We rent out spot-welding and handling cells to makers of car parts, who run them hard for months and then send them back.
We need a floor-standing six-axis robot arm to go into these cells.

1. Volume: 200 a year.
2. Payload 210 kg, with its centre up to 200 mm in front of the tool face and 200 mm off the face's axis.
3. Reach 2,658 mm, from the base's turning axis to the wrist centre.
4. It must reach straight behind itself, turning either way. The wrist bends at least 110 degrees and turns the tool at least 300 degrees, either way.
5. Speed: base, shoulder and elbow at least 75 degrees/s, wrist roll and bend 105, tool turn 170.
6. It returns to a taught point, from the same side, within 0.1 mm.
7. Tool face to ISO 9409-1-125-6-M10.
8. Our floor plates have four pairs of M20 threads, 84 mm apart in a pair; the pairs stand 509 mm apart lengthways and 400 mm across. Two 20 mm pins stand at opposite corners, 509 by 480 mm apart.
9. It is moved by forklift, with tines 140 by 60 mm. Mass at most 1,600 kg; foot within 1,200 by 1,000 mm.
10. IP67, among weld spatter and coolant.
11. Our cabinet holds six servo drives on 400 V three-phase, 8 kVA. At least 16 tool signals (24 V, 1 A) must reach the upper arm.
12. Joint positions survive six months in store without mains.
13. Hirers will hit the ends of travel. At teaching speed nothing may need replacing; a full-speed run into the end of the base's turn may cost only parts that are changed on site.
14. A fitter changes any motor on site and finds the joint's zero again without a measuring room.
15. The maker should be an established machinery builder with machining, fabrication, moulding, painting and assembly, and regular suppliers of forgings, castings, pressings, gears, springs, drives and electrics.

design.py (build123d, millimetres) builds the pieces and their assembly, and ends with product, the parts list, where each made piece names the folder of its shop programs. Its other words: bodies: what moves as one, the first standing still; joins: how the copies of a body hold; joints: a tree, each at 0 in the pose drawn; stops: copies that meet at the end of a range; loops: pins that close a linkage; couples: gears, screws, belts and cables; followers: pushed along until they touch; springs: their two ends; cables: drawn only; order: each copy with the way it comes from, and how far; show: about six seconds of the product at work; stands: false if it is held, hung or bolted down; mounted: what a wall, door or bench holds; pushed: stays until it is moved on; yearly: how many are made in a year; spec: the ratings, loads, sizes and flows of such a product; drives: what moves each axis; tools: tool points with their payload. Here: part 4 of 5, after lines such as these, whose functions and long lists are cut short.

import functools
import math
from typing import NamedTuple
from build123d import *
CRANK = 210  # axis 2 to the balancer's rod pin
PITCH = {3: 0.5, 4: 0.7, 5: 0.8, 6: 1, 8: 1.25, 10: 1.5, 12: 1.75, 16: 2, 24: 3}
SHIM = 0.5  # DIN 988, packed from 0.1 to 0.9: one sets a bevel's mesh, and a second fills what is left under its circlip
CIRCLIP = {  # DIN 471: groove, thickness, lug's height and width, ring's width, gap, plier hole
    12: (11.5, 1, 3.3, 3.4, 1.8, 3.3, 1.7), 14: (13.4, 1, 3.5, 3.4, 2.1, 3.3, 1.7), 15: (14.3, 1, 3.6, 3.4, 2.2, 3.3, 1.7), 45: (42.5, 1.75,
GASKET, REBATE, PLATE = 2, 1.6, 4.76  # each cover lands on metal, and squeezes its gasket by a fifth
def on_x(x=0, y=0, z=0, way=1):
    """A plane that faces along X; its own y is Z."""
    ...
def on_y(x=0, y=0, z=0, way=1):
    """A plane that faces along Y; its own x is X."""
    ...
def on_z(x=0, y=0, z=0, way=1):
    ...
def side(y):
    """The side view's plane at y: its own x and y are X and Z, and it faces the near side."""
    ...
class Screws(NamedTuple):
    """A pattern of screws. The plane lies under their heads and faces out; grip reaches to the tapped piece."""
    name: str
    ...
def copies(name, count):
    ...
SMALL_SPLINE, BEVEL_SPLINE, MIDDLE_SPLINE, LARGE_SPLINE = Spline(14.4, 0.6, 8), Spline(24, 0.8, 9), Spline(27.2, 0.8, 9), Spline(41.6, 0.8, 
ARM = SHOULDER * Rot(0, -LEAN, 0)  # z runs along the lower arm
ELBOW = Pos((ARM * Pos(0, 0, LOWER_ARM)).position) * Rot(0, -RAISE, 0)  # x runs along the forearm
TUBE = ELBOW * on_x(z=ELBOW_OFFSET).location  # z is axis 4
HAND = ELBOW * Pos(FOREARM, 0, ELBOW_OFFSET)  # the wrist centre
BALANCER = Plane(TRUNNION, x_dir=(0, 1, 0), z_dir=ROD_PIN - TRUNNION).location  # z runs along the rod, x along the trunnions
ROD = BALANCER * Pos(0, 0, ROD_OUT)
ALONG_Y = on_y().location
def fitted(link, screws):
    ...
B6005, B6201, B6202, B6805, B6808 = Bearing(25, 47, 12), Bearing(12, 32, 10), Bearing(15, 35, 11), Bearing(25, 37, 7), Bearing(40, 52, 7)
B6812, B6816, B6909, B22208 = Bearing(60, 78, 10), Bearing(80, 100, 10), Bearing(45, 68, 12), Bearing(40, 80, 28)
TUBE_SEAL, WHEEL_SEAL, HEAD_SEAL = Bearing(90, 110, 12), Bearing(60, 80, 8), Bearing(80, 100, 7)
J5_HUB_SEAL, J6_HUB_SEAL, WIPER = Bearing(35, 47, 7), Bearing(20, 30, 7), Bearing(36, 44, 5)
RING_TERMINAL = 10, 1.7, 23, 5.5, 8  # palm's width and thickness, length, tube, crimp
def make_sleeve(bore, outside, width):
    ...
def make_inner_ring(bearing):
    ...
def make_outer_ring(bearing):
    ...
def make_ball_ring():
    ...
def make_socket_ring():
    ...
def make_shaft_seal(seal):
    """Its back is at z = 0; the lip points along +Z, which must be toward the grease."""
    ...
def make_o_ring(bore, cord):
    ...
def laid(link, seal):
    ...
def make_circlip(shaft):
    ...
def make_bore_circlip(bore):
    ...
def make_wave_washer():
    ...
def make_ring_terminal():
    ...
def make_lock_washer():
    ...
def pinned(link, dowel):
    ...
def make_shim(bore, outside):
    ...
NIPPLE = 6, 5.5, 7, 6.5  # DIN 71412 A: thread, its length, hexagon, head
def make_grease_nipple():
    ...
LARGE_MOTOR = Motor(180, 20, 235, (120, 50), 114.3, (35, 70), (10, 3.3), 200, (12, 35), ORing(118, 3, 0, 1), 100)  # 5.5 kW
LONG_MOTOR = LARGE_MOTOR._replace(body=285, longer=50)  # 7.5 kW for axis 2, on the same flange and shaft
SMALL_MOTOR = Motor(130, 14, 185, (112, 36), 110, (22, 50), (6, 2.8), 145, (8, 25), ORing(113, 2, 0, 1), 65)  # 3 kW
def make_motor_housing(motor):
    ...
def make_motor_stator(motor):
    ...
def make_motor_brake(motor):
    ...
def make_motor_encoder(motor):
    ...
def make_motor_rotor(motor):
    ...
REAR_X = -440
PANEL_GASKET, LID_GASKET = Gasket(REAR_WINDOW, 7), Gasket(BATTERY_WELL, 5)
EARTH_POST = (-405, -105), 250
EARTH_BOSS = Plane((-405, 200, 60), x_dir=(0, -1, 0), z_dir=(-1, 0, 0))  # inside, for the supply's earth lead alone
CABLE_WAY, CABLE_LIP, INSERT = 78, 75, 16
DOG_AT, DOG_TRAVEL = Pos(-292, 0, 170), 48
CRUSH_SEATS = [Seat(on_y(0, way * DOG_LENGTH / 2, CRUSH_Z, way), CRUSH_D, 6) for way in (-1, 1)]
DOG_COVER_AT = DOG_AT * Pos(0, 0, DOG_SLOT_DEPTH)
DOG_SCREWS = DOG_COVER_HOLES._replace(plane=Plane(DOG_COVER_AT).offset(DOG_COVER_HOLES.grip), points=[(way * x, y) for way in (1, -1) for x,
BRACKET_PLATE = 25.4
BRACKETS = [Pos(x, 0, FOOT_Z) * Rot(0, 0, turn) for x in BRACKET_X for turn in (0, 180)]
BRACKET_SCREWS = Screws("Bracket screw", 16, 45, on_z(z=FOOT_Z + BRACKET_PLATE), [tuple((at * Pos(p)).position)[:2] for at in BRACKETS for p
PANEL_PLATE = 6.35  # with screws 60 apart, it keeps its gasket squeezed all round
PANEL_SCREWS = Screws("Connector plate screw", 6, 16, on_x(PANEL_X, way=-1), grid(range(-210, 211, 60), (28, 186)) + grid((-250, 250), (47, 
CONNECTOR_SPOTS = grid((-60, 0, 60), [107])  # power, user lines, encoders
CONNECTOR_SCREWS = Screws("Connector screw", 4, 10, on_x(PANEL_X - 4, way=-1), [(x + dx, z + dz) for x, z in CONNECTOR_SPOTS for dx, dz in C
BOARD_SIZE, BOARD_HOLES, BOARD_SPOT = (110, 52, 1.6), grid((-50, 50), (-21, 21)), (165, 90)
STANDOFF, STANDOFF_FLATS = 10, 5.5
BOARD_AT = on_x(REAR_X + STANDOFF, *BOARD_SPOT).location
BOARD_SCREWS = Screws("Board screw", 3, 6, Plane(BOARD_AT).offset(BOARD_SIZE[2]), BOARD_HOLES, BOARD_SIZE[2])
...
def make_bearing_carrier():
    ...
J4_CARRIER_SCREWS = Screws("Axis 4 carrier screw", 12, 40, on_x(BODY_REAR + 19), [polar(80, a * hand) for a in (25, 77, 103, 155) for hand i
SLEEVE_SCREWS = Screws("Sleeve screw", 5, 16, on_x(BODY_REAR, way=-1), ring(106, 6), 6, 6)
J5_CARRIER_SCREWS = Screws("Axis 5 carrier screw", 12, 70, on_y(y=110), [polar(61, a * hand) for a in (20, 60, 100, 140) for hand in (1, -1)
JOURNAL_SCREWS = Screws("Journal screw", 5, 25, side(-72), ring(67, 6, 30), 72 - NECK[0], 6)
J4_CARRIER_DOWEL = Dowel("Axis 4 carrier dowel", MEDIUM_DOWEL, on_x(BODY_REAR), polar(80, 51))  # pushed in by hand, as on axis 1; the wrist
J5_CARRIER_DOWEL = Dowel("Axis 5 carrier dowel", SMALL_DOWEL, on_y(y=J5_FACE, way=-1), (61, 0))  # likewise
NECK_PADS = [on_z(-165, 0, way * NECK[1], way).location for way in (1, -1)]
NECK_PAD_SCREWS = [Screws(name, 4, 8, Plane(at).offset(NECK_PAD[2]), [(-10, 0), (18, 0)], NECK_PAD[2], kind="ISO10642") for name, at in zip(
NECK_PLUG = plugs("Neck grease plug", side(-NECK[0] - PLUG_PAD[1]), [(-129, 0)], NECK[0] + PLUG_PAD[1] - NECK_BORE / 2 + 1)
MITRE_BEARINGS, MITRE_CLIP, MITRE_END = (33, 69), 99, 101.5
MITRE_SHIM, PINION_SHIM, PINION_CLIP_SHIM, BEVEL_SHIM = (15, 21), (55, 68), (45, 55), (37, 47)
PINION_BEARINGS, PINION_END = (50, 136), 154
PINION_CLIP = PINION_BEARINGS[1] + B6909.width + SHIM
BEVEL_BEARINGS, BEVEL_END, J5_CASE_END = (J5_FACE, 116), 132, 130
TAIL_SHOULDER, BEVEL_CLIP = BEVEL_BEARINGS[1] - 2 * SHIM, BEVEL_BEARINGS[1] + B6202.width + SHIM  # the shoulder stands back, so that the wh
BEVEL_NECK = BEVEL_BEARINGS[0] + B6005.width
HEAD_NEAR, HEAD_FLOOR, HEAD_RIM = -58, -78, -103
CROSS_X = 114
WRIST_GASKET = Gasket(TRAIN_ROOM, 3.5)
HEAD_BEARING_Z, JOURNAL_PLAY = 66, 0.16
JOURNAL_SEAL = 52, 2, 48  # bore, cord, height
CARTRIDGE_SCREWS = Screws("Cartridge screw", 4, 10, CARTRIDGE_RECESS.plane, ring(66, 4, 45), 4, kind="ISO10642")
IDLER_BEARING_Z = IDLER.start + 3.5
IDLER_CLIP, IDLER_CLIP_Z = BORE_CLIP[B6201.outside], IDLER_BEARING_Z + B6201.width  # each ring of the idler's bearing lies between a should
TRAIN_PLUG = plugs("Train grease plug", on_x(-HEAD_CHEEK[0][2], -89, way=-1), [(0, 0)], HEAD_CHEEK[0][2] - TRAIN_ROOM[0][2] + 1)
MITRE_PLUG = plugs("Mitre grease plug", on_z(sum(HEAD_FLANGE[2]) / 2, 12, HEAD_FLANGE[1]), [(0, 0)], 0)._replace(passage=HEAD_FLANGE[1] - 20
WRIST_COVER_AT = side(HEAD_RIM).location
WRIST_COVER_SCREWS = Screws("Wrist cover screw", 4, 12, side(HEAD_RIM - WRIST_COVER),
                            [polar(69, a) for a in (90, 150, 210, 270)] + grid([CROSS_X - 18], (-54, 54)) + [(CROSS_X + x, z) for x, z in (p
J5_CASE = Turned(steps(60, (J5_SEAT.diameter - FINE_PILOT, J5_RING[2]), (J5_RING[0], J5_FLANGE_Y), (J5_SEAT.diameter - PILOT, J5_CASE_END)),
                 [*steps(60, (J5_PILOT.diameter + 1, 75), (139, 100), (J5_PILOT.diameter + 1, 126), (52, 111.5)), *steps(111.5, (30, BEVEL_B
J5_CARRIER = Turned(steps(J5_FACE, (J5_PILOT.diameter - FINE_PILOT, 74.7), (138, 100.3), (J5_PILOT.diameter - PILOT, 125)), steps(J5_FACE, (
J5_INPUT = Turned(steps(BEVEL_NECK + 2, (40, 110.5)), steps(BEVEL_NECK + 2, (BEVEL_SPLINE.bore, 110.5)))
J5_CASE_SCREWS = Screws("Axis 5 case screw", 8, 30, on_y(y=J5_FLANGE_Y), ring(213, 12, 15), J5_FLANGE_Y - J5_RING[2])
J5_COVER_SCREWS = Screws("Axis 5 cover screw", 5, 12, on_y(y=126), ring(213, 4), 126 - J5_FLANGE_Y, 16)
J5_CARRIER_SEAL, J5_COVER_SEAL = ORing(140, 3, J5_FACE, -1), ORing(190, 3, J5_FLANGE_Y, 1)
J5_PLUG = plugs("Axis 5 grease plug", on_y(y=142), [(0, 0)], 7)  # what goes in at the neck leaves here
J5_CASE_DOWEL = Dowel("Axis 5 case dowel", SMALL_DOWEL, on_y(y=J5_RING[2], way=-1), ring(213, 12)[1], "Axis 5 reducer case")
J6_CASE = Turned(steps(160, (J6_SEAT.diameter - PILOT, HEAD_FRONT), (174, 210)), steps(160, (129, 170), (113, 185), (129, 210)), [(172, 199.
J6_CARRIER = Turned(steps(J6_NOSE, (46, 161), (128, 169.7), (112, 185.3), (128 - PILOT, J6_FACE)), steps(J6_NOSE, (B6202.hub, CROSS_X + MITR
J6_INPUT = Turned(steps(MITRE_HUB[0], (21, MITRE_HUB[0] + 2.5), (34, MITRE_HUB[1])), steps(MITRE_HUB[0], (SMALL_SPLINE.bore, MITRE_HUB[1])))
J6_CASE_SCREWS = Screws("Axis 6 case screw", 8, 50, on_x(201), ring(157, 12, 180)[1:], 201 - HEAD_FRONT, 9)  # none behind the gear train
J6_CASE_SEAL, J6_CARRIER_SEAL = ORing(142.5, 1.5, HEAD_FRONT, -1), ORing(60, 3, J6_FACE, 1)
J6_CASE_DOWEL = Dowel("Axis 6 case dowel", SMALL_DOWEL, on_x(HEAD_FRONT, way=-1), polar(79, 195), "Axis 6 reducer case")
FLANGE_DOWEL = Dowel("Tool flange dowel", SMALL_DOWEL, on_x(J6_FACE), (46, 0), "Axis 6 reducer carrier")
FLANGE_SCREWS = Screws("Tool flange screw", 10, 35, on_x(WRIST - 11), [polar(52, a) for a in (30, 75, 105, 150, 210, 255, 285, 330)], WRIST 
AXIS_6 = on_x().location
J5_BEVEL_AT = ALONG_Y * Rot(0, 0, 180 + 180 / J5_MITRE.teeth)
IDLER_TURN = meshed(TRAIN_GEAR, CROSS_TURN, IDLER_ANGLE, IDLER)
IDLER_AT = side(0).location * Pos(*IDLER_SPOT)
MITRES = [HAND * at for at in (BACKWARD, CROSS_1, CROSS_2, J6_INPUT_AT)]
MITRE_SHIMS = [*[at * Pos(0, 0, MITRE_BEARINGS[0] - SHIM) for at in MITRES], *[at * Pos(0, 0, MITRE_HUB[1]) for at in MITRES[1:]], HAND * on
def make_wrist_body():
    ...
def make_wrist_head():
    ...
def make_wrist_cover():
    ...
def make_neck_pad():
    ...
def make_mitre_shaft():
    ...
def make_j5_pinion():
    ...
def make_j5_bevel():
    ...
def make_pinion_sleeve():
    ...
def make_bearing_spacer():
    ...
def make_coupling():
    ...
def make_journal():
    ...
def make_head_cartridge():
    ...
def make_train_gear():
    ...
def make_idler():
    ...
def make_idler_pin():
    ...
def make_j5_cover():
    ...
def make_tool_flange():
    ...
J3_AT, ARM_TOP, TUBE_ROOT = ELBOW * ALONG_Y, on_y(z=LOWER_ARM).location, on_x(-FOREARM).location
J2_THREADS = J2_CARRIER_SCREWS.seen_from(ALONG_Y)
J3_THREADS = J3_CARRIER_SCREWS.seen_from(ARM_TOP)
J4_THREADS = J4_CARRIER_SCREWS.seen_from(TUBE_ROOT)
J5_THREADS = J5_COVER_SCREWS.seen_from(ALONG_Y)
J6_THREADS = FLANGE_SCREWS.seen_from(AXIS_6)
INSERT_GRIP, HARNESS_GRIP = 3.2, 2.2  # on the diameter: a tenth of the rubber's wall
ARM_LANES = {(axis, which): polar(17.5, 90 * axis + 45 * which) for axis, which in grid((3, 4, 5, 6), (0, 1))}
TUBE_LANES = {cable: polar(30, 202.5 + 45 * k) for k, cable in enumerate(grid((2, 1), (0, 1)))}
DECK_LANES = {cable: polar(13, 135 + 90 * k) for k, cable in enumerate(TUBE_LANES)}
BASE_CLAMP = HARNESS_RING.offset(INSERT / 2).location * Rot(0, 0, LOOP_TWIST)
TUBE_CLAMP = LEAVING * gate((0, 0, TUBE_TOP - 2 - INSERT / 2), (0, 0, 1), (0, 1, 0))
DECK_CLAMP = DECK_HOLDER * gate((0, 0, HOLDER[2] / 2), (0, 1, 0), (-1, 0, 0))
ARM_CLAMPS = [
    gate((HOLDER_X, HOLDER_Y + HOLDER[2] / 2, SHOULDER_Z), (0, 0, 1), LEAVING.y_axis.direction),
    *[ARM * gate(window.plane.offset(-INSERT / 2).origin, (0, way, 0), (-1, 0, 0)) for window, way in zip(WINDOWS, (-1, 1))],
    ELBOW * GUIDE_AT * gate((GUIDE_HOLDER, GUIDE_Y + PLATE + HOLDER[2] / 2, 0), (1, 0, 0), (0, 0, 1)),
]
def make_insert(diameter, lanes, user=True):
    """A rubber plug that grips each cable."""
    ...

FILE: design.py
if __name__ == "__main__":
    MOTORS = {LARGE_MOTOR: [J1_MOTOR, ELBOW * J3_MOTOR], SMALL_MOTOR: [ELBOW * at for at in WRIST_MOTORS]}
    J1_ROTOR = J1_MOTOR * Rot(0, 0, 270 - J1_MOTOR_ANGLE + 180 / J1_PINION.teeth)
    BONDS = EARTH_BOSS.location, TURRET_BOND.location, ARM * ARM_BOND.location
    NOSES = [ELBOW * at * Pos(0, 0, nose - B6201.width) for at, nose in zip(WRIST_ROTORS, PINION_NOSES) if nose]
    assembly = Compound(children=[
        Pos() * make_base(),  # Base-1
        *[at * foot for foot in [make_bracket_foot()] for at in BRACKETS],  # Bracket foot
        *[at * on_x(-BRACKET_PLATE / 2, z=BRACKET_PLATE).location * upright for upright in [make_bracket_upright()] for at in BRACKETS],  # Bracket upright
        *fitted(Pos(), BRACKET_SCREWS),  # Bracket screw
        on_x(REAR_X + REBATE, way=-1).location * make_gasket(PANEL_GASKET),  # Connector plate gasket-1
        PANEL_AT * make_connector_plate(),  # Connector plate-1
        *fitted(Pos(), PANEL_SCREWS),  # Connector plate screw
        *[PANEL_AT * Pos(x, z, PANEL_PLATE) * make_connector() for x, z in CONNECTOR_SPOTS],  # Connector
        *fitted(Pos(), CONNECTOR_SCREWS),  # Connector screw
        *[BOARD_AT * Pos(x, y, -STANDOFF) * make_standoff() for x, y in BOARD_HOLES],  # Standoff
        *fitted(Pos(), STANDOFF_SCREWS),  # Standoff screw
        BOARD_AT * make_backup_board(),  # Backup board-1
        *fitted(Pos(), BOARD_SCREWS),  # Board screw
        Pos(0, 0, LID_Z - REBATE) * make_gasket(LID_GASKET),  # Battery lid gasket-1
        Pos(0, 0, LID_Z) * make_battery_lid(),  # Battery lid-1
        *fitted(Pos(), LID_SCREWS),  # Battery lid screw
        BATTERY_AT * make_battery(),  # Battery-1
        *fitted(Pos(), BATTERY_SCREWS),  # Battery screw
        Pos(*EARTH_POST[0], EARTH_POST[1]) * make_sleeve(8.4, 16, EARTH_SCREW.grip),  # Earth washer-1
        *fitted(Pos(), EARTH_SCREW),  # Earth screw
        *[at * terminal for terminal in [make_ring_terminal()] for at in BONDS],  # Earth lead terminal
        *[at * Pos(0, 0, RING_TERMINAL[1]) * washer for washer in [make_lock_washer()] for at in BONDS],  # Earth lock washer
        *fitted(Pos(), EARTH_LEAD_SCREW),  # Earth lead screw
        *fitted(Pos(), TURRET_BOND_SCREW),  # Turret earth screw
        *fitted(ARM, ARM_BOND_SCREW),  # Arm earth screw
        DOG_AT * make_stop_dog(),  # Stop dog-1
        *[DOG_AT * seat.plane.location * tube for tube in [make_crush_tube()] for seat in CRUSH_SEATS],  # Crush tube
        *[DOG_COVER_AT * Rot(0, 0, turn) * cover for cover in [make_dog_cover()] for turn in (0, 180)],  # Dog cover
        *fitted(Pos(), DOG_SCREWS),  # Dog cover screw

        Pos() * make_j1_case(),  # Axis 1 reducer case-1
        Pos() * make_turned(J1_CARRIER, tapped=[J1_CARRIER_SCREWS], seals=[J1_CARRIER_SEAL], reamed=[J1_CARRIER_DOWEL.pushed]),  # Axis 1 reducer carrier-1
        Pos() * make_turned(J1_INPUT, tapped=[CENTRE_GEAR_SCREWS]),  # Axis 1 reducer input-1
        laid(Pos(), J1_CASE_SEAL),  # Axis 1 case O-ring-1
        laid(Pos(), J1_CARRIER_SEAL),  # Axis 1 carrier O-ring-1
        *fitted(Pos(), J1_CASE_SCREWS),  # Axis 1 case screw
        pinned(Pos(), J1_CASE_DOWEL),  # Axis 1 case dowel-1
        pinned(Pos(), J1_CARRIER_DOWEL),  # Axis 1 carrier dowel-1
        Pos() * make_cable_tube(),  # Cable tube-1
        Pos(0, 0, CABLE_TUBE_SEAL[2]) * make_o_ring(*CABLE_TUBE_SEAL[:2]),  # Cable tube O-ring-1
        *fitted(Pos(), CABLE_TUBE_SCREWS),  # Cable tube screw
        *[at * insert for insert in [make_insert(CABLE_WAY + INSERT_GRIP, ARM_LANES | TUBE_LANES)] for at in (TUBE_CLAMP, BASE_CLAMP)],  # Cable tube insert
        Rot(0, 0, J1_MOTOR_ANGLE) * make_centre_gear(),  # Centre gear-1
        *fitted(Pos(), CENTRE_GEAR_SCREWS),  # Centre gear screw
        Pos() * make_turret(),  # Turret-1
        Pos(0, 0, J1_FLOOR) * make_shaft_seal(TUBE_SEAL),  # Cable tube seal-1
        *fitted(Pos(), J1_CARRIER_SCREWS),  # Axis 1 carrier screw
        PEG_AT * make_stop_peg(),  # Stop peg-1
        *fitted(Pos(), PEG_SCREW),  # Stop peg screw
        pinned(Pos(), POINTER),  # Zero pointer-1
        *fitted(Pos(), J1_PLUGS),  # Axis 1 grease plug
        *fitted(Pos(), J2_PLUGS),  # Axis 2 grease plug
        *[at * make_motor_housing(LARGE_MOTOR) for at in MOTORS[LARGE_MOTOR]],  # Large motor housing
        *[at * Pos(0, 0, LARGE_MOTOR.rooms[0][0]) * make_motor_stator(LARGE_MOTOR) for at in MOTORS[LARGE_MOTOR]],  # Large motor stator
        *[at * Pos(0, 0, LARGE_MOTOR.rooms[1][0]) * make_motor_brake(LARGE_MOTOR) for at in MOTORS[LARGE_MOTOR]],  # Large motor brake
        *[at * Pos(0, 0, LARGE_MOTOR.rooms[2][0]) * make_motor_encoder(LARGE_MOTOR) for at in MOTORS[LARGE_MOTOR]],  # Large motor encoder
        *[at * make_motor_rotor(LARGE_MOTOR) for at in (J1_ROTOR, ELBOW * J3_MOTOR)],  # Large motor rotor
        J2_MOTOR * make_motor_housing(LONG_MOTOR),  # Long motor housing-1
        J2_MOTOR * Pos(0, 0, LONG_MOTOR.rooms[0][0]) * make_motor_stator(LONG_MOTOR),  # Long motor stator-1
        J2_MOTOR * Pos(0, 0, LONG_MOTOR.rooms[1][0]) * make_motor_brake(LONG_MOTOR),  # Long motor brake-1
        J2_MOTOR * Pos(0, 0, LONG_MOTOR.rooms[2][0]) * make_motor_encoder(LONG_MOTOR),  # Long motor encoder-1
        J2_MOTOR * make_motor_rotor(LONG_MOTOR),  # Long motor rotor-1
        *[laid(at, LARGE_MOTOR.seal) for at in (J1_MOTOR, J2_MOTOR, ELBOW * J3_MOTOR)],  # Large motor O-ring
        J1_ROTOR * make_pinion(LARGE_MOTOR, J1_PINION),  # Axis 1 pinion-1
        *fitted(Pos(), J1_MOTOR_SCREWS),  # Axis 1 motor screw
        *fitted(Pos(), J2_MOTOR_SCREWS),  # Axis 2 motor screw
        J2_AT * make_turned(J2_CASE, [J2_CASE_SCREWS.seen_from(J2_AT)], seals=[J2_CASE_SEAL], reamed=[J2_CASE_DOWEL.pressed.seen_from(J2_AT)]),  # Axis 2 reducer case-1
        ARM * ALONG_Y * make_turned(J2_CARRIER, tapped=[J2_THREADS], seals=[J2_CARRIER_SEAL], reamed=[J2_CARRIER_DOWEL.pressed.seen_from(ALONG_Y)]),  # Axis 2 reducer carrier-1
        J2_AT * Rot(0, 0, 180) * make_turned(J2_INPUT, keyed_to=LARGE_MOTOR),  # Axis 2 reducer input-1
        laid(J2_AT, J2_CASE_SEAL),  # Axis 2 case O-ring-1
        *[laid(at, seal) for at, seal in ((J2_AT, J2_CARRIER_SEAL), (J3_AT, J3_CARRIER_SEAL))],  # Carrier O-ring
        *fitted(Pos(), J2_INPUT_SCREW),  # Axis 2 input screw
        *fitted(Pos(), J2_CASE_SCREWS),  # Axis 2 case screw
        pinned(Pos(), J2_CASE_DOWEL),  # Axis 2 case dowel-1
        ARM * make_lower_arm(),  # Lower arm-1
        *[ARM * at * make_shoulder_pad() for at in SHOULDER_PADS],  # Shoulder pad
        *fitted(ARM, SHOULDER_PAD_SCREWS),  # Shoulder pad screw
        *fitted(ARM, J2_CARRIER_SCREWS),  # Axis 2 carrier screw
        *fitted(ARM, J3_CARRIER_SCREWS),  # Axis 3 carrier screw
        pinned(ARM, J2_CARRIER_DOWEL),  # Axis 2 carrier dowel-1
        pinned(ARM, J3_CARRIER_DOWEL),  # Axis 3 carrier dowel-1
        ARM * COVER_PLANES[0].location * make_hub_cover(POCKETS[0][3]),  # Shoulder cover-1
        ARM * COVER_PLANES[0].location * COVER_PORT.plane.location * make_blanking_plug(),  # Blanking plug-1
        ARM * COVER_PLANES[1].location * make_hub_cover(POCKETS[1][3], COVER_NOTCH),  # Elbow cover-1
        *fitted(ARM, COVER_SCREWS[0]),  # Shoulder cover screw
        *fitted(ARM, COVER_SCREWS[1]),  # Elbow cover screw
        *[ARM * plane.location * make_hub_plug() for plane in COVER_PLANES],  # Hub plug
        *[ARM * plane.offset(PLUG_SEAL[2]).location * make_o_ring(*PLUG_SEAL[:2]) for plane in COVER_PLANES],  # Hub plug O-ring
        *[ARM * at * make_conduit_fitting() for at in CONDUIT_PLACES],  # Conduit fitting
        *fitted(ARM, CONDUIT_SCREWS[0]),  # Shoulder conduit screw
        *fitted(ARM, CONDUIT_SCREWS[1]),  # Elbow conduit screw
        BALANCER * make_balancer_housing(),  # Balancer housing-1
        BALANCER * make_end_plate(),  # End plate-1
        *fitted(BALANCER, END_PLATE_SCREWS),  # End plate screw
        BALANCER * make_guide_bush(),  # Guide bush-1
        BALANCER * Pos(0, 0, BUSH_FLANGE[1] - WIPER.width) * make_rod_wiper(),  # Rod wiper-1
        BALANCER * CAP_AT * make_balancer_cap(),  # Balancer cap-1
        *fitted(BALANCER, CAP_SCREWS),  # Balancer cap screw
        *[BALANCER * at * make_ball_ring() for at in BOSS_BEARINGS],  # Trunnion bearing inner
        *[BALANCER * at * make_socket_ring() for at in BOSS_BEARINGS],  # Trunnion bearing outer
        *[at * make_trunnion_pin() for at in TRUNNION_PLACES],  # Trunnion pin
        *fitted(Pos(), TRUNNION_SCREWS[0]),  # Near trunnion screw
        *fitted(Pos(), TRUNNION_SCREWS[1]),  # Far trunnion screw
        *[at * make_trunnion_cap() for at in TRUNNION_PLACES],  # Trunnion cap
        *[at * Pos(0, 0, CAP_SEAL_Z) * make_o_ring(*PLUG_SEAL[:2]) for at in TRUNNION_PLACES],  # Trunnion cap O-ring
        NIPPLE_AT * make_grease_nipple(),  # Grease nipple-1
        ROD * Pos(0, 0, PLATE_Z) * make_spring(*SPRINGS[0][:2]),  # Outer spring-1
        ROD * Pos(0, 0, PLATE_Z) * make_spring(*SPRINGS[1][:2]),  # Inner spring-1
        ROD * make_spring_rod(),  # Spring rod-1
        ROD * make_spring_plate(),  # Spring plate-1
        *[ROD * Pos(0, 0, NUT_SEAT - NUT[1] * k) * make_thin_nut() for k in (1, 2)],  # Spring plate nut
        ROD * make_rod_eye(),  # Rod eye-1
        ROD * on_x(-B22208.width / 2).location * make_outer_ring(B22208),  # Eye bearing outer-1
        ROD * on_x(-B22208.width / 2).location * make_inner_ring(B22208),  # Eye bearing inner-1
        ROD * on_x(EYE_CLIP_SLOT[0]).location * make_bore_circlip(B22208.outside),  # Eye circlip-1
        ROD * on_x(B22208.width / 2).location * make_eye_spacer(),  # Eye spacer-1
        ARM * on_y(-CRANK, ROD_BOSS_Y).location * make_rod_pin(),  # Rod pin-1
        *fitted(ARM, ROD_PIN_LOCK),  # Rod pin set screw
        ELBOW * make_elbow_housing(),  # Elbow housing-1
        J3_AT * make_turned(J3_CASE, [J3_CASE_SCREWS.seen_from(ALONG_Y)], seals=[J3_CASE_SEAL], reamed=[J3_CASE_DOWEL.pressed.seen_from(ALONG_Y)]),  # Axis 3 reducer case-1
        ARM * ARM_TOP * make_turned(J3_CARRIER, tapped=[J3_THREADS], seals=[J3_CARRIER_SEAL], reamed=[J3_CARRIER_DOWEL.pressed.seen_from(ARM_TOP)]),  # Axis 3 reducer carrier-1
        J3_AT * Rot(0, 0, 180) * make_turned(J3_INPUT, keyed_to=LARGE_MOTOR),  # Axis 3 reducer input-1
        laid(J3_AT, J3_CASE_SEAL),  # Axis 3 case O-ring-1
        *fitted(ELBOW, J3_INPUT_SCREW),  # Axis 3 input screw
        *fitted(ELBOW, J3_CASE_SCREWS),  # Axis 3 case screw
        pinned(ELBOW, J3_CASE_DOWEL),  # Axis 3 case dowel-1
        *fitted(ELBOW, J3_MOTOR_SCREWS),  # Axis 3 motor screw
        *fitted(ELBOW, J3_PLUGS),  # Axis 3 grease plug
        *fitted(ELBOW, GEARBOX_PLUGS),  # Gearbox grease plug
        *[at * make_motor_housing(SMALL_MOTOR) for at in MOTORS[SMALL_MOTOR]],  # Small motor housing
        *[at * Pos(0, 0, SMALL_MOTOR.rooms[0][0]) * make_motor_stator(SMALL_MOTOR) for at in MOTORS[SMALL_MOTOR]],  # Small motor stator
        *[at * Pos(0, 0, SMALL_MOTOR.rooms[1][0]) * make_motor_brake(SMALL_MOTOR) for at in MOTORS[SMALL_MOTOR]],  # Small motor brake
        *[at * Pos(0, 0, SMALL_MOTOR.rooms[2][0]) * make_motor_encoder(SMALL_MOTOR) for at in MOTORS[SMALL_MOTOR]],  # Small motor encoder
        *[ELBOW * at * make_motor_rotor(SMALL_MOTOR) for at in WRIST_ROTORS],  # Small motor rotor
        *[laid(at, SMALL_MOTOR.seal) for at in MOTORS[SMALL_MOTOR]],  # Small motor O-ring
        ELBOW * WRIST_ROTORS[0] * make_pinion(SMALL_MOTOR, PINIONS[0], PINION_NOSES[0]),  # Axis 4 pinion-1
        ELBOW * WRIST_ROTORS[1] * make_pinion(SMALL_MOTOR, PINIONS[1], PINION_NOSES[1]),  # Axis 5 pinion-1
        ELBOW * WRIST_ROTORS[2] * make_pinion(SMALL_MOTOR, PINIONS[2], PINION_NOSES[2]),  # Axis 6 pinion-1
        *[ELBOW * hole.plane.location * pin for pin in [make_pinion_pin()] for hole in PINION_PINS],  # Pinion pin
        *[at * make_inner_ring(B6201) for at in NOSES],  # Nose bearing inner
        *[at * make_outer_ring(B6201) for at in NOSES],  # Nose bearing outer
        *fitted(ELBOW, WRIST_MOTOR_SCREWS[0]),  # Axis 4 motor screw
        *fitted(ELBOW, WRIST_MOTOR_SCREWS[1]),  # Axis 5 motor screw
        *fitted(ELBOW, WRIST_MOTOR_SCREWS[2]),  # Axis 6 motor screw
        *[ELBOW * at * gasket for gasket in [make_gasket(JUNCTION_GASKET)] for at in (JUNCTION_AT, JUNCTION_LID_AT * Pos(0, 0, -REBATE))],  # Junction box gasket
        ELBOW * JUNCTION_AT * make_junction_box(),  # Junction box-1
        ELBOW * JUNCTION_LID_AT * make_junction_lid(),  # Junction box lid-1
        *fitted(ELBOW, JUNCTION_SCREWS),  # Junction box screw
        ELBOW * TERMINALS_AT * make_terminal_block(),  # Terminal block-1
        *fitted(ELBOW, TERMINAL_SCREWS),  # Terminal screw
        ELBOW * SOCKET_COVER_AT * Pos(0, 0, PLATE + REBATE - GASKET) * make_gasket(SOCKET_GASKET),  # Socket cover gasket-1
        ELBOW * SOCKET_COVER_AT * make_socket_cover(),  # Socket cover-1
        *fitted(ELBOW, SOCKET_COVER_SCREWS),  # Socket cover screw
        *[ELBOW * at * make_cable_gland() for at in (*[JUNCTION_AT * at for at in USER_PORT.places()], *SOCKET_PORT.places())],  # Cable gland
        ELBOW * USER_SOCKET.plane.location * make_user_socket(),  # User socket-1
        *[at * make_cable_holder() for at in (TURRET_HOLDER, ELBOW * ELBOW_HOLDER, ELBOW * LEDGE_HOLDER, DECK_HOLDER)],  # Cable holder
        *fitted(Pos(), TURRET_HOLDER_SCREWS),  # Turret holder screw
        *fitted(Pos(), DECK_HOLDER_SCREWS),  # Deck holder screw
        *fitted(ELBOW, ELBOW_HOLDER_SCREWS),  # Elbow holder screw
        *fitted(ELBOW, LEDGE_HOLDER_SCREWS),  # Ledge holder screw
        ELBOW * GUIDE_AT * make_harness_bracket(),  # Harness bracket-1
        *fitted(ELBOW, GUIDE_SCREWS),  # Harness bracket screw
        *[ARM * window.plane.location * make_harness_bush() for window in WINDOWS],  # Harness bush
        *[at * insert for insert in [make_insert(HOLDER[3] + HARNESS_GRIP, ARM_LANES)] for at in ARM_CLAMPS],  # Harness insert
        DECK_CLAMP * make_insert(HOLDER[3] + INSERT_GRIP, DECK_LANES, False),  # Deck insert-1
        *[ELBOW * at * make_elbow_pad() for at in ELBOW_PADS],  # Elbow pad
        *fitted(ELBOW, ELBOW_PAD_SCREWS),  # Elbow pad screw
        TUBE * make_wheel(4),  # Axis 4 wheel-1
        TUBE * make_wheel(5),  # Axis 5 wheel-1
        TUBE * make_wheel(6),  # Axis 6 wheel-1
        TUBE * make_drive_shaft(4),  # Outer shaft-1
        TUBE * make_drive_shaft(5),  # Middle shaft-1
        TUBE * make_drive_shaft(6),  # Inner shaft-1
        *[TUBE * Pos(0, 0, z) * make_inner_steady() for z in INNER_STEADIES],  # Inner steady
        TUBE * Pos(0, 0, MIDDLE_STEADY) * make_middle_steady(),  # Middle steady-1
        TUBE * on_z(z=J5_HUB_SEAL_Z, way=-1).location * make_shaft_seal(J5_HUB_SEAL),  # Axis 5 hub seal-1
        TUBE * on_z(z=J6_HUB_SEAL_Z, way=-1).location * make_shaft_seal(J6_HUB_SEAL),  # Axis 6 hub seal-1
        *[TUBE * Pos(0, 0, z) * make_inner_ring(B6805) for z in (INNER_SHAFT.start, J5_WHEEL.start)],  # Axis 6 wheel bearing inner
        *[TUBE * Pos(0, 0, z) * make_outer_ring(B6805) for z in (INNER_SHAFT.start, J5_WHEEL.start)],  # Axis 6 wheel bearing outer
        TUBE * Pos(0, 0, J6_BOSS_X - J6_WHEEL_SEAT.depth) * make_wave_washer(),  # Wave washer-1
        TUBE * Pos(0, 0, J5_BEARING_Z) * make_inner_ring(B6808),  # Axis 5 wheel bearing inner-1
        TUBE * Pos(0, 0, J5_BEARING_Z) * make_outer_ring(B6808),  # Axis 5 wheel bearing outer-1
        TUBE * Pos(0, 0, J4_BEARING_Z) * make_inner_ring(B6812),  # Axis 4 wheel bearing inner-1
        TUBE * Pos(0, 0, J4_BEARING_Z) * make_outer_ring(B6812),  # Axis 4 wheel bearing outer-1
        TUBE * make_bearing_carrier(),  # Bearing carrier-1
        TUBE * Pos(0, 0, BEARING_CARRIER_SEAL[2]) * make_o_ring(*BEARING_CARRIER_SEAL[:2]),  # Bearing carrier O-ring-1
        TUBE * on_z(z=WHEEL_SEAL_Z, way=-1).location * make_shaft_seal(WHEEL_SEAL),  # Wheel seal-1
        TUBE * make_forearm(),  # Forearm-1
        *fitted(ELBOW, FOREARM_SCREWS),  # Forearm screw
        pinned(ELBOW, FOREARM_DOWEL),  # Forearm dowel-1
        TUBE * make_turned(J4_CASE, [J4_CASE_SCREWS], seals=[J4_CASE_SEAL], reamed=[J4_CASE_DOWEL.pressed]),  # Axis 4 reducer case-1
        TUBE * make_turned(J4_CARRIER, tapped=[J4_THREADS], seals=[J4_CARRIER_SEAL], reamed=[J4_CARRIER_DOWEL.pushed.seen_from(TUBE_ROOT)]),  # Axis 4 reducer carrier-1
        TUBE * make_turned(J4_INPUT, spline=LARGE_SPLINE),  # Axis 4 reducer input-1
        TUBE * Pos(0, 0, OUTER_SHAFT_SEAL[2]) * make_o_ring(*OUTER_SHAFT_SEAL[:2]),  # Outer shaft O-ring-1
        laid(TUBE, J4_CASE_SEAL),  # Axis 4 case O-ring-1
        laid(TUBE, J4_CARRIER_SEAL),  # Axis 4 carrier O-ring-1
        *fitted(TUBE, J4_CASE_SCREWS),  # Axis 4 case screw
        pinned(TUBE, J4_CASE_DOWEL),  # Axis 4 case dowel-1
        pinned(HAND, J4_CARRIER_DOWEL),  # Axis 4 carrier dowel-1
        HAND * make_wrist_body(),  # Wrist body-1
        *fitted(HAND, J4_CARRIER_SCREWS),  # Axis 4 carrier screw
        *[HAND * at * make_neck_pad() for at in NECK_PADS],  # Neck pad
        *fitted(HAND, NECK_PAD_SCREWS[0]),  # Upper pad screw
        *fitted(HAND, NECK_PAD_SCREWS[1]),  # Lower pad screw

        *fitted(HAND, NECK_PLUG),  # Neck grease plug
        MITRES[0] * make_pinion_sleeve(),  # Pinion sleeve-1
        *fitted(HAND, SLEEVE_SCREWS),  # Sleeve screw
        MITRES[0] * make_j5_pinion(),  # Axis 5 bevel pinion-1
        *[MITRES[0] * Pos(0, 0, z) * make_inner_ring(B6909) for z in PINION_BEARINGS],  # Pinion bearing inner
        *[MITRES[0] * Pos(0, 0, z) * make_outer_ring(B6909) for z in PINION_BEARINGS],  # Pinion bearing outer
        MITRES[0] * Pos(0, 0, PINION_BEARINGS[0] + B6909.width) * make_shim(*PINION_SHIM),  # Pinion shim-1
        MITRES[0] * Pos(0, 0, PINION_CLIP - SHIM) * make_shim(*PINION_CLIP_SHIM),  # Pinion circlip shim-1
        MITRES[0] * Pos(0, 0, PINION_CLIP) * make_circlip(45),  # Pinion circlip-1
        *[at * shaft for shaft in [make_mitre_shaft()] for at in MITRES],  # Mitre shaft
        *[at * make_shim(*MITRE_SHIM) for at in MITRE_SHIMS],  # Mitre shim
        *[at * Pos(0, 0, z) * make_inner_ring(B6202) for at in MITRES for z in MITRE_BEARINGS],  # Mitre bearing inner
        *[at * Pos(0, 0, z) * make_outer_ring(B6202) for at in MITRES for z in MITRE_BEARINGS],  # Mitre bearing outer
        *[at * Pos(0, 0, MITRE_CLIP) * make_circlip(14) for at in MITRES[1:]],  # Mitre circlip
        *[at * make_bearing_spacer() for at in (MITRES[0], MITRES[3])],  # Bearing spacer
        MITRES[0] * make_coupling(),  # Coupling-1
        HAND * J5_BEVEL_AT * make_j5_bevel(),  # Axis 5 bevel wheel-1
        HAND * on_y(y=BEVEL_BEARINGS[0]).location * make_inner_ring(B6005),  # Bevel bearing inner-1
        HAND * on_y(y=BEVEL_BEARINGS[0]).location * make_outer_ring(B6005),  # Bevel bearing outer-1
        HAND * on_y(y=BEVEL_NECK).location * make_shim(*BEVEL_SHIM),  # Bevel shim-1
        HAND * on_y(y=BEVEL_BEARINGS[1]).location * make_inner_ring(B6202),  # Tail bearing inner-1
        HAND * on_y(y=BEVEL_BEARINGS[1]).location * make_outer_ring(B6202),  # Tail bearing outer-1
        HAND * on_y(y=BEVEL_CLIP).location * make_circlip(15),  # Bevel circlip-1
        HAND * side(0).location * make_journal(),  # Journal-1
        HAND * side(-JOURNAL_SEAL[2]).location * make_o_ring(*JOURNAL_SEAL[:2]),  # Journal O-ring-1
        HAND * side(HEAD_NEAR).location * make_shaft_seal(HEAD_SEAL),  # Head seal-1
        *fitted(HAND, JOURNAL_SCREWS),  # Journal screw
        HAND * side(-HEAD_BEARING_Z).location * make_inner_ring(B6816),  # Head bearing inner-1
        HAND * side(-HEAD_BEARING_Z).location * make_outer_ring(B6816),  # Head bearing outer-1
        HAND * make_wrist_head(),  # Wrist head-1
        *fitted(HAND, TRAIN_PLUG),  # Train grease plug
        *fitted(HAND, MITRE_PLUG),  # Mitre grease plug
        HAND * ALONG_Y * make_turned(J5_CASE, [screws.seen_from(ALONG_Y) for screws in (J5_CASE_SCREWS, J5_CARRIER_SCREWS)], [J5_THREADS], seals=[J5_COVER_SEAL], reamed=[J5_CASE_DOWEL.pressed.seen_from(ALONG_Y)]),  # Axis 5 reducer case-1
        HAND * ALONG_Y * make_turned(J5_CARRIER, [J5_CARRIER_SCREWS.seen_from(ALONG_Y)], seals=[J5_CARRIER_SEAL], reamed=[J5_CARRIER_DOWEL.pushed.seen_from(ALONG_Y)]),  # Axis 5 reducer carrier-1
        HAND * J5_BEVEL_AT * make_turned(J5_INPUT, spline=BEVEL_SPLINE),  # Axis 5 reducer input-1
        laid(HAND * ALONG_Y, J5_CARRIER_SEAL),  # Axis 5 carrier O-ring-1
        laid(HAND * ALONG_Y, J5_COVER_SEAL),  # Axis 5 cover O-ring-1
        *fitted(HAND, J5_CARRIER_SCREWS),  # Axis 5 carrier screw
        pinned(HAND, J5_CARRIER_DOWEL),  # Axis 5 carrier dowel-1
        pinned(HAND, J5_CASE_DOWEL),  # Axis 5 case dowel-1
        HAND * ALONG_Y * make_j5_cover(),  # Axis 5 cover-1
        *fitted(HAND, J5_COVER_SCREWS),  # Axis 5 cover screw
        *fitted(HAND, J5_PLUG),  # Axis 5 grease plug
        *fitted(HAND, J5_CASE_SCREWS),  # Axis 5 case screw
        HAND * on_y(CROSS_X, way=-1).location * make_head_cartridge(),  # Head cartridge-1
        *fitted(HAND, CARTRIDGE_SCREWS),  # Cartridge screw
        *[at * gear for gear in [make_train_gear()] for at in MITRES[1:3]],  # Train gear
        HAND * IDLER_AT * make_idler_pin(),  # Idler pin-1
        HAND * IDLER_AT * Rot(0, 0, IDLER_TURN) * make_idler(),  # Idler-1
        HAND * IDLER_AT * Pos(0, 0, IDLER_BEARING_Z) * make_inner_ring(B6201),  # Idler bearing inner-1
        HAND * IDLER_AT * Pos(0, 0, IDLER_BEARING_Z) * make_outer_ring(B6201),  # Idler bearing outer-1
        HAND * IDLER_AT * Pos(0, 0, IDLER_CLIP_Z) * make_circlip(12),  # Idler circlip-1
        HAND * IDLER_AT * Pos(0, 0, IDLER_CLIP_Z) * make_bore_circlip(B6201.outside),  # Idler bore circlip-1
        HAND * side(HEAD_RIM + REBATE).location * make_gasket(WRIST_GASKET),  # Wrist cover gasket-1
        HAND * WRIST_COVER_AT * make_wrist_cover(),  # Wrist cover-1
        *fitted(HAND, WRIST_COVER_SCREWS),  # Wrist cover screw
        HAND * AXIS_6 * make_turned(J6_CASE, [J6_CASE_SCREWS.seen_from(AXIS_6)], seals=[J6_CASE_SEAL], reamed=[J6_CASE_DOWEL.pressed.seen_from(AXIS_6)]),  # Axis 6 reducer case-1
        HAND * AXIS_6 * make_turned(J6_CARRIER, tapped=[J6_THREADS], seals=[J6_CARRIER_SEAL], reamed=[FLANGE_DOWEL.pressed.seen_from(AXIS_6)]),  # Axis 6 reducer carrier-1
        MITRES[3] * make_turned(J6_INPUT, spline=SMALL_SPLINE),  # Axis 6 reducer input-1
        laid(HAND * AXIS_6, J6_CASE_SEAL),  # Axis 6 case O-ring-1
        laid(HAND * AXIS_6, J6_CARRIER_SEAL),  # Tool flange O-ring-1
        *fitted(HAND, J6_CASE_SCREWS),  # Axis 6 case screw
        pinned(HAND, J6_CASE_DOWEL),  # Axis 6 case dowel-1
        pinned(HAND, FLANGE_DOWEL),  # Tool flange dowel-1
        HAND * AXIS_6 * make_tool_flange(),  # Tool flange-1
        *fitted(HAND, FLANGE_SCREWS),  # Tool flange screw
    ])


# ---------------------------------------------------------------- the product
WHITE, DARK, MOTOR_GREY = "white paint", "#2f3a3c paint", "#46545a paint"
IRON, STEEL, C45, GEAR_STEEL, SHAFT_STEEL = "ductile iron", "mild steel S235", "steel C45", "case-hardening steel 16MnCr5", "alloy steel 42CrMo4"
ALUMINIUM, NBR = "aluminium 6061-T6", "rubber NBR"
MADE = {
    (IRON, DARK): ["Base"],
    (IRON, WHITE): ["Turret", "Lower arm", "Balancer housing", "Elbow housing", "Forearm", "Wrist body", "Wrist head"],
    (STEEL, DARK): ["Bracket foot", "Bracket upright", "Connector plate", "Battery lid", "Dog cover", "Crush tube"],
    (STEEL, WHITE): ["End plate", "Balancer cap", "Harness bracket", "Junction box lid", "Socket cover"],
    (C45, WHITE): ["Stop peg", "Rod eye"],
    (C45, DARK): ["Tool flange", "Stop dog"],
    (C45, "chrome"): ["Cable tube"],
    (C45, "steel"): ["Spring plate", "Outer shaft", "Middle shaft", "Pinion sleeve", "Bearing spacer", "Coupling", "Journal", "Head cartridge", "Idler pin", "Pinion pin", "Eye spacer"],
    (SHAFT_STEEL, "steel"): ["Inner shaft"],
    (SHAFT_STEEL, WHITE): ["Rod pin"],
    (SHAFT_STEEL, "chrome"): ["Spring rod"],
    (GEAR_STEEL, "steel"): ["Centre gear", "Axis 1 pinion", "Axis 4 pinion", "Axis 5 pinion", "Axis 6 pinion", "Axis 4 wheel", "Axis 5 wheel", "Axis 6 wheel",
                            "Axis 5 bevel pinion", "Axis 5 bevel wheel", "Mitre shaft", "Train gear", "Idler", "Trunnion pin"],
    ("spring steel", "blackened steel"): ["Outer spring", "Inner spring"],
    ("phosphor bronze", WHITE): ["Guide bush"],
    (ALUMINIUM, WHITE): ["Shoulder cover", "Elbow cover", "Junction box", "Wrist cover", "Axis 5 cover"],
    (ALUMINIUM, "aluminium"): ["Bearing carrier", "Harness bush"],
    ("acetal (POM)", "white plastic"): ["Hub plug", "Trunnion cap", "Inner steady", "Middle steady"],
    (ALUMINIUM, DARK): ["Conduit fitting", "Cable holder"],
    ("TPU", "#2f3a3c plastic"): ["Elbow pad", "Shoulder pad"],
    ("PA12", "#2f3a3c plastic"): ["Neck pad"],
    (NBR, "black rubber"): ["Connector plate gasket", "Battery lid gasket", "Junction box gasket", "Socket cover gasket", "Wrist cover gasket"],
    ("FR4", "green plastic"): ["Backup board"],
}
# Class 12.9 on the joints, the stop and the balancer. Every thread, the spring rod's too, is set with locking compound, which the names leave out
SCREWS = [
    BRACKET_SCREWS, PANEL_SCREWS, CONNECTOR_SCREWS, STANDOFF_SCREWS, BOARD_SCREWS, LID_SCREWS, BATTERY_SCREWS, EARTH_SCREW, EARTH_LEAD_SCREW, J1_CASE_SCREWS, CABLE_TUBE_SCREWS,
    CENTRE_GEAR_SCREWS, J1_CARRIER_SCREWS, PEG_SCREW, J1_PLUGS, J2_PLUGS, J1_MOTOR_SCREWS, J2_MOTOR_SCREWS, J2_CASE_SCREWS, *TRUNNION_SCREWS, J2_CARRIER_SCREWS,
    J3_CARRIER_SCREWS, *COVER_SCREWS, *CONDUIT_SCREWS, ROD_PIN_LOCK, END_PLATE_SCREWS, CAP_SCREWS, J3_CASE_SCREWS, J3_MOTOR_SCREWS, J3_PLUGS, GEARBOX_PLUGS,
    *WRIST_MOTOR_SCREWS, JUNCTION_SCREWS, TERMINAL_SCREWS, ELBOW_PAD_SCREWS, FOREARM_SCREWS, J4_CASE_SCREWS, J4_CARRIER_SCREWS,
    J2_INPUT_SCREW, J3_INPUT_SCREW, TURRET_HOLDER_SCREWS, DECK_HOLDER_SCREWS, ELBOW_HOLDER_SCREWS, LEDGE_HOLDER_SCREWS, GUIDE_SCREWS,
    *NECK_PAD_SCREWS, NECK_PLUG, JOURNAL_SCREWS, J5_CARRIER_SCREWS, J5_CASE_SCREWS, J5_COVER_SCREWS, CARTRIDGE_SCREWS, WRIST_COVER_SCREWS, J6_CASE_SCREWS, FLANGE_SCREWS,
    DOG_SCREWS, TURRET_BOND_SCREW, ARM_BOND_SCREW, SLEEVE_SCREWS, TRAIN_PLUG, MITRE_PLUG, J5_PLUG, SOCKET_COVER_SCREWS, SHOULDER_PAD_SCREWS,
]
DOWELS = [
    J1_CASE_DOWEL, J1_CARRIER_DOWEL, POINTER, J2_CASE_DOWEL, J2_CARRIER_DOWEL, J3_CARRIER_DOWEL, J3_CASE_DOWEL, FOREARM_DOWEL, J4_CASE_DOWEL, J4_CARRIER_DOWEL,
    J5_CARRIER_DOWEL, J5_CASE_DOWEL, J6_CASE_DOWEL, FLANGE_DOWEL,
]
SHAFT_SEALS = {"Cable tube": (TUBE_SEAL, 55), "Wheel": (WHEEL_SEAL, 28), "Axis 5 hub": (J5_HUB_SEAL, 10), "Axis 6 hub": (J6_HUB_SEAL, 5), "Head": (HEAD_SEAL, 32)}  # with their grams
PAINTED_OVER = [END_PLATE_SCREWS, CAP_SCREWS, FOREARM_SCREWS, JUNCTION_SCREWS, J4_CARRIER_SCREWS, J5_CASE_SCREWS, J5_COVER_SCREWS, WRIST_COVER_SCREWS, J6_CASE_SCREWS, TRAIN_PLUG, MITRE_PLUG, J5_PLUG]
SELF_SEALING = [CONNECTOR_SCREWS, STANDOFF_SCREWS, BATTERY_SCREWS, JUNCTION_SCREWS, JOURNAL_SCREWS]  # their holes pass a sealed wall
O_RINGS = {
    "Large motor": LARGE_MOTOR.seal, "Small motor": SMALL_MOTOR.seal, "Cable tube": CABLE_TUBE_SEAL, "Axis 1 case": J1_CASE_SEAL, "Axis 1 carrier": J1_CARRIER_SEAL, "Axis 2 case": J2_CASE_SEAL,
    "Carrier": J2_CARRIER_SEAL, "Hub plug": PLUG_SEAL, "Axis 3 case": J3_CASE_SEAL, "Bearing carrier": BEARING_CARRIER_SEAL, "Axis 4 case": J4_CASE_SEAL, "Axis 4 carrier": J4_CARRIER_SEAL,
    "Journal": JOURNAL_SEAL, "Axis 5 carrier": J5_CARRIER_SEAL, "Axis 5 cover": J5_COVER_SEAL, "Axis 6 case": J6_CASE_SEAL, "Tool flange": J6_CARRIER_SEAL,
    "Trunnion cap": PLUG_SEAL, "Outer shaft": OUTER_SHAFT_SEAL,
}
AXIS_MOTORS = {1: ("Large", LARGE_MOTOR, 1), 2: ("Long", LONG_MOTOR, 1), 3: ("Large", LARGE_MOTOR, 2), **{axis: ("Small", SMALL_MOTOR, axis - 3) for axis in (4, 5, 6)}}  # kind, size, copy
MOTOR_PARTS = "housing", "stator", "brake", "encoder", "rotor"
REDUCER_PARTS = "case", "carrier", "input"
REDUCTION = {1: 44, 2: 200, 3: 210, 4: 47, 5: 57, 6: 81}
# Rated: the motor's steady torque through its gearing, less a sixth or more. Peak: what the reducer allows at start and stop.
DRIVES = {1: (4900, 9800, 100), 2: (5700, 12250, 90), 3: (6000, 9300, 85), 4: (1400, 3500, 135), 5: (1400, 3500, 120), 6: (780, 1950, 190)}  # N m, N m, degrees a second


def bought(name, material, finish, grams, *tapped):
    return {"bought": name, "material": material, "finish": finish, "grams": grams, **({"threads": [t for screws in tapped for t in screws.threads()]} if tapped else {})}


def shank(size, pitch, start, end):
    return {"male": True, "d": size, "pitch": pitch, "from": [0, 0, -start], "to": [0, 0, -end]}


def bought_screw(screws):
    thread = shank(screws.size, screws.pitch, 0.62 * screws.size * (screws.kind == "ISO10642"), screws.length)
    if screws.kind == "DIN906":
        return {**bought("taper screw plug DIN906 M10x1, steel, hexagon socket 5", "steel", WHITE if screws in PAINTED_OVER else "zinc steel", 4), "threads": [thread]}
    if screws.kind == "pinned":
        return {**bought(f"security screw ISO4762 M{screws.size}x{screws.length}, with a pin in its hexagon socket", "steel", WHITE, 55.7), "threads": [thread]}
    if screws in SELF_SEALING:
        name = f"self-sealing screw {screws.kind} M{screws.size}x{screws.length}, with an O-ring under its head"
        return {**bought(name, "steel", WHITE if screws in PAINTED_OVER else "zinc steel", round(0.006 * screws.size**2 * (screws.length + 2 * screws.size), 1)), "threads": [thread]}
    return {"bought": f"{screws.kind} M{screws.size}x{screws.length}", **({"finish": WHITE} if screws in PAINTED_OVER else {})}


def bought_motor(kind, size, name, grams):
    materials = ("aluminium", MOTOR_GREY), ("electrical steel", "copper"), ("steel", "blackened steel"), ("PBT", "black plastic"), ("steel", "steel")
    return {f"{kind} motor {part}": bought(name, *material, g, *[size.centre_hole] * (part == "rotor")) for part, material, g in zip(MOTOR_PARTS, materials, grams)}


def bought_reducer(axis, kind, finish, grams, tapped):
    name = f"{kind} cycloidal reducer with main bearings, shaft seals and grease ports, ratio {REDUCTION[axis]}, {DRIVES[axis][1]} N m at start and stop"
    return {f"Axis {axis} reducer {part}": bought(name, "steel", colour, g, *holes) for part, colour, g, holes in zip(REDUCER_PARTS, (finish, finish, "steel"), grams, tapped)}


def bought_bearing(piece, name, grams=None):
    return {f"{piece} {part}": bought(name, "bearing steel", "steel", share * grams) if grams else {"bought": name} for part, share in (("inner", 0.4), ("outer", 0.6))}


PIECES = {
    **{name: {"folder": name.lower().replace(" ", "_"), "material": material, "finish": finish} for (material, finish), names in MADE.items() for name in names},
    **{screws.name: bought_screw(screws) for screws in SCREWS},
    **{dowel.name: {"bought": "ISO2338 {}x{}".format(*dowel.size)} for dowel in DOWELS},
    **bought_motor("Large", LARGE_MOTOR, "AC servo motor 400 V 5.5 kW, 35 N m at 1500 rpm, 88 N m peak, up to 3000 rpm, 180 frame, with 24 V brake, 17-bit absolute encoder and shaft seal", (6500, 11500, 3000, 200, 6800)),
    **bought_motor("Long", LONG_MOTOR, "AC servo motor 400 V 7.5 kW, 48 N m at 1500 rpm, 119 N m peak, up to 3000 rpm, 180 frame, with 24 V brake, 17-bit absolute encoder and shaft seal", (7300, 15500, 3000, 200, 9000)),
    **bought_motor("Small", SMALL_MOTOR, "AC servo motor 400 V 3 kW, 14 N m at 2000 rpm, 42 N m peak, up to 3000 rpm, 130 frame, with 24 V brake, 17-bit absolute encoder and shaft seal", (2900, 4900, 1300, 150, 2750)),
    **bought_reducer(1, "hollow", DARK, (39000, 41000, 5000), ((), [J1_CARRIER_SCREWS], [CENTRE_GEAR_SCREWS])),
    **bought_reducer(2, "solid", WHITE, (17000, 42000, 2500), ((), [J2_THREADS], ())),
    **bought_reducer(3, "solid", WHITE, (13000, 28000, 2200), ((), [J3_THREADS], ())),
    **bought_reducer(4, "hollow", DARK, (9000, 12000, 900), ((), [J4_THREADS], ())),
    **bought_reducer(5, "solid", WHITE, (6500, 8500, 285), ([J5_THREADS], (), ())),
    **bought_reducer(6, "solid", WHITE, (4000, 5600, 105), ((), [J6_THREADS], ())),
    **bought_bearing("Eye bearing", "sealed spherical roller bearing BS2-2208-2RS, 40 x 80 x 28, greased for life, 96 kN", 570),
    **bought_bearing("Axis 6 wheel bearing", "BEARING 6805"),
    **bought_bearing("Axis 5 wheel bearing", "thin section bearing 40 x 52 x 7, radial, 3.4 kN", 33),
    **bought_bearing("Axis 4 wheel bearing", "thin section bearing 60 x 78 x 10, radial, 11.4 kN", 105),
    **bought_bearing("Head bearing", "thin section bearing 80 x 100 x 10, radial, sealed 2RS, 15 kN", 150),
    **bought_bearing("Pinion bearing", "deep groove ball bearing 6909, 45 x 68 x 12, 14 kN", 130),
    **bought_bearing("Mitre bearing", "BEARING 6202"),
    **bought_bearing("Idler bearing", "BEARING 6201"),
    **bought_bearing("Nose bearing", "BEARING 6201"),
    **bought_bearing("Bevel bearing", "BEARING 6005"),
    **bought_bearing("Tail bearing", "BEARING 6202"),
    **bought_bearing("Trunnion bearing", "spherical plain bearing GE30 TXE-2LS, 30 x 47 x 22, PTFE fabric, sealed, maintenance-free, 110 kN", 160),
    **{f"{name} seal": bought("rotary shaft seal {} x {} x {}, type A, nbr".format(*seal), NBR, "black rubber", grams) for name, (seal, grams) in SHAFT_SEALS.items()},
    "Rod wiper": bought("rod wiper {} x {} x {}, press-in, nbr".format(*WIPER), NBR, "black rubber", 6),
    "Blanking plug": bought("push-in blanking plug 12, head 20, epdm", "rubber EPDM", "white rubber", 1.8),
    "Grease nipple": {**bought("cone-head lubricating nipple, M6 x 1, hexagon 7", "zinc steel", "zinc steel", 3.1), "threads": [shank(NIPPLE[0], PITCH[NIPPLE[0]], 0, NIPPLE[1])]},
    **{f"{name} shim": bought(f"shim ring {bore} x {outside} x {SHIM}, steel, DIN 988", "steel strip, cold rolled", "steel", grams)
       for name, (bore, outside), grams in (("Mitre", MITRE_SHIM, 0.666), ("Pinion", PINION_SHIM, 4.9), ("Pinion circlip", PINION_CLIP_SHIM, 3.08), ("Bevel", BEVEL_SHIM, 2.6))},
    **{f"{name} O-ring": {"bought": f"ORING {bore}x{cord}"} for name, (bore, cord, *_) in O_RINGS.items()},
    **{f"{name} insert": bought(f"slit multi-hole cable sealing insert {bore} x {INSERT}, {holes} holes, nbr", NBR, "black rubber", grams)
       for name, bore, holes, grams in (("Cable tube", CABLE_WAY, 13, 75), ("Harness", HOLDER[3], 9, 32), ("Deck", HOLDER[3], 4, 40))},
    "Eye circlip": {**bought("bore circlip DIN 472 80 x 2.5, groove 83.5 x 2.65", "spring steel", "blackened spring steel", 24.4), "flexible": True},
    "Idler bore circlip": {**bought("bore circlip DIN 472 32 x 1.2, groove 33.7 x 1.3", "spring steel", "blackened spring steel", 2.4), "flexible": True},

    "Wave washer": {**bought("wave spring washer for bearing 6805, 36.6 x 31 x 0.4, three nested turns, free height 3.45, 200 N at 1.7", "spring steel", "bright steel", 2.8), "flexible": True},
    "Earth lead terminal": bought("bare ring terminal 6 mm2, M6", "copper, tinned", "tin", 2.1),
    "Earth lock washer": bought("spring lock washer M6, DIN 7980, square section, 6.1 x 9.9 x 1.6", "zinc steel", "zinc steel", 0.487),
    **{name: {**bought(f"shaft circlip DIN 471 {size} x {CIRCLIP[size][1]}, groove {CIRCLIP[size][0]} x {CIRCLIP[size][1] + 0.1:g}", "spring steel", "blackened spring steel", grams), "flexible": True}
       for name, size, grams in (("Pinion circlip", 45, 7.2), ("Bevel circlip", 15, 0.718), ("Mitre circlip", 14, 0.65), ("Idler circlip", 12, 0.5))},
    "Cable gland": {"bought": "GLAND M16"},
    "User socket": {**bought("circular panel socket, 19 pins, keyed, M25 x 1.5 front mount with seal and screw cap, 63 V 4 A, IP67", "brass", WHITE, 75), "threads": [shank(USER_SOCKET.size, USER_SOCKET.pitch, 0, 12)]},
    "Spring plate nut": {"bought": "ISO4035 M24"},
    "Earth washer": {"bought": "ISO7089 M8"},
    "Standoff": bought("hexagon standoff M3 x 10, female-female, 5.5 across flats, brass", "brass", "brass", 1.76,
                       *[Screws("", 3, 0, plane, [(0, 0)], 0, through=STANDOFF / 2) for plane in (on_z(way=-1), on_z(z=STANDOFF))]),
    "Connector": bought("heavy-duty connector size 24B, keyed bulkhead housing with flange gasket and crimp inserts, 500 V 40 A, IP67", "aluminium", "grey paint", 260),
    "Battery": bought("encoder battery box with two 3.6 V lithium thionyl chloride C cells, fuses and keyed plug", "ABS", "black plastic", 170, BATTERY_SCREWS.seen_from(BATTERY_AT)),
    "Terminal block": bought("32-way spring terminal block, 0.2 to 1.5 mm2, 160 V", "PA6", "green plastic", 70),
}
PIECES["Rod eye"]["threads"] = EYE_THREAD.threads()
PIECES["Spring rod"]["threads"] = [{"male": True, "d": ROD_THREAD, "pitch": PITCH[ROD_THREAD], "from": [0, 0, a], "to": [0, 0, b]} for a, b in ((ROD_END, NUT_SEAT + 8), (32 - EYE_SHANK, 5 - EYE_SHANK))]


def parts(*items):
    """Copy names: a pattern of screws gives all of its own, and a piece's name its first."""
    return [name for item in items for name in (item.names if isinstance(item, Screws) else item if isinstance(item, list) else [item if item[-1].isdigit() else item + "-1"])]


def some(name, *numbers):
    return [f"{name}-{k}" for k in numbers]


def motor(axis, which=MOTOR_PARTS[:4]):
    kind, _, number = AXIS_MOTORS[axis]
    return [f"{kind} motor {part}-{number}" for part in which]


def rotor(axis):
    return motor(axis, ["rotor"])[0]


def reducer(axis, which=REDUCER_PARTS):
    return [f"Axis {axis} reducer {part}-1" for part in which]


def rings(name, number=1):
    return [f"{name} inner-{number}", f"{name} outer-{number}"]


BODIES = {
    "base": parts("Base"),
    "stop dog": parts("Stop dog", copies("Crush tube", 2)),
    "turret": parts("Turret", "Axis 1 reducer carrier", "Cable tube", "Cable tube O-ring", "Cable tube insert", "Stop peg", "Zero pointer", "Axis 2 reducer case", motor(1), motor(2), some("Cable holder", 1, 4),
                    *[copies(name, 2) for name in ("Trunnion pin", "Trunnion cap", "Trunnion cap O-ring", "Trunnion bearing inner", "Large motor O-ring")], "Axis 1 carrier O-ring", "Axis 2 case O-ring",
                    "Axis 1 carrier dowel", "Axis 2 case dowel", "Harness insert-1", "Deck insert", "Earth lead terminal-2", "Earth lock washer-2", TURRET_BOND_SCREW, CABLE_TUBE_SCREWS,
                    J1_CARRIER_SCREWS, PEG_SCREW, J1_PLUGS, J2_PLUGS, J1_MOTOR_SCREWS, J2_MOTOR_SCREWS, J2_CASE_SCREWS, *TRUNNION_SCREWS, TURRET_HOLDER_SCREWS, DECK_HOLDER_SCREWS),
    "centre gear": parts("Centre gear", "Axis 1 reducer input", CENTRE_GEAR_SCREWS),
    "rotor 1": parts(rotor(1), "Axis 1 pinion"),
    "rotor 2": parts(rotor(2), "Axis 2 reducer input", J2_INPUT_SCREW),
    "lower arm": parts("Lower arm", "Axis 2 reducer carrier", "Axis 3 reducer carrier", "Axis 2 carrier dowel", "Axis 3 carrier dowel", "Shoulder cover", "Blanking plug", "Elbow cover",
                       *[copies(name, 2) for name in ("Hub plug", "Hub plug O-ring", "Conduit fitting", "Carrier O-ring", "Harness bush")], some("Harness insert", 2, 3), "Rod pin", "Eye bearing inner", "Eye spacer",
                       "Earth lead terminal-3", "Earth lock washer-3", ARM_BOND_SCREW, J2_CARRIER_SCREWS, J3_CARRIER_SCREWS, *COVER_SCREWS, *CONDUIT_SCREWS, ROD_PIN_LOCK,
                       copies("Shoulder pad", 2), SHOULDER_PAD_SCREWS),
    "balancer": parts("Balancer housing", "End plate", "Guide bush", "Rod wiper", "Grease nipple", "Balancer cap", copies("Trunnion bearing outer", 2), "Outer spring", "Inner spring", END_PLATE_SCREWS, CAP_SCREWS),
    "balancer rod": parts("Spring rod", "Spring plate", copies("Spring plate nut", 2), "Rod eye", "Eye bearing outer", "Eye circlip"),
    "upper arm": parts("Elbow housing", "Axis 3 reducer case", motor(3), motor(4), motor(5), motor(6), copies("Junction box gasket", 2), "Junction box", "Junction box lid", "Terminal block",
                       copies("Cable gland", 3), "User socket", "Socket cover", "Socket cover gasket", SOCKET_COVER_SCREWS,
                       "Harness bracket", some("Cable holder", 2, 3), copies("Elbow pad", 2), copies("Pinion pin", 2), copies("Nose bearing inner", 2), "Axis 6 wheel bearing outer", "Axis 4 wheel bearing outer",
                       "Bearing carrier", "Bearing carrier O-ring", "Wheel seal", "Forearm", "Axis 4 reducer case", "Axis 3 case dowel", "Forearm dowel", "Axis 4 case dowel",
                       "Axis 3 case O-ring", "Large motor O-ring-3", copies("Small motor O-ring", 3), "Axis 4 case O-ring", "Harness insert-4", "Wave washer",
                       J3_CASE_SCREWS, J3_MOTOR_SCREWS, J3_PLUGS, GEARBOX_PLUGS, *WRIST_MOTOR_SCREWS, JUNCTION_SCREWS, TERMINAL_SCREWS, ELBOW_PAD_SCREWS,
                       ELBOW_HOLDER_SCREWS, LEDGE_HOLDER_SCREWS, GUIDE_SCREWS, FOREARM_SCREWS, J4_CASE_SCREWS),
    "rotor 3": parts(rotor(3), "Axis 3 reducer input", J3_INPUT_SCREW),
    **{f"rotor {axis}": parts(rotor(axis), f"Axis {axis} pinion", *[f"Nose bearing outer-{axis - 3}"] * (axis < 6)) for axis in (4, 5, 6)},
    "outer shaft": parts("Axis 4 wheel", "Outer shaft", "Axis 5 hub seal", "Axis 4 wheel bearing inner", "Axis 5 wheel bearing outer", "Axis 4 reducer input", "Outer shaft O-ring"),
    "middle shaft": parts("Axis 5 wheel", "Middle shaft", "Middle steady", "Axis 6 hub seal", "Axis 5 wheel bearing inner", "Axis 6 wheel bearing outer-2", "Axis 5 bevel pinion",
                          copies("Pinion bearing inner", 2), "Pinion circlip shim", "Pinion circlip", some("Mitre bearing outer", 1, 2)),
    "inner shaft": parts("Axis 6 wheel", "Inner shaft", copies("Inner steady", 2), copies("Axis 6 wheel bearing inner", 2), "Mitre shaft-1", "Mitre shim-1", some("Mitre bearing inner", 1, 2), "Bearing spacer", "Coupling"),
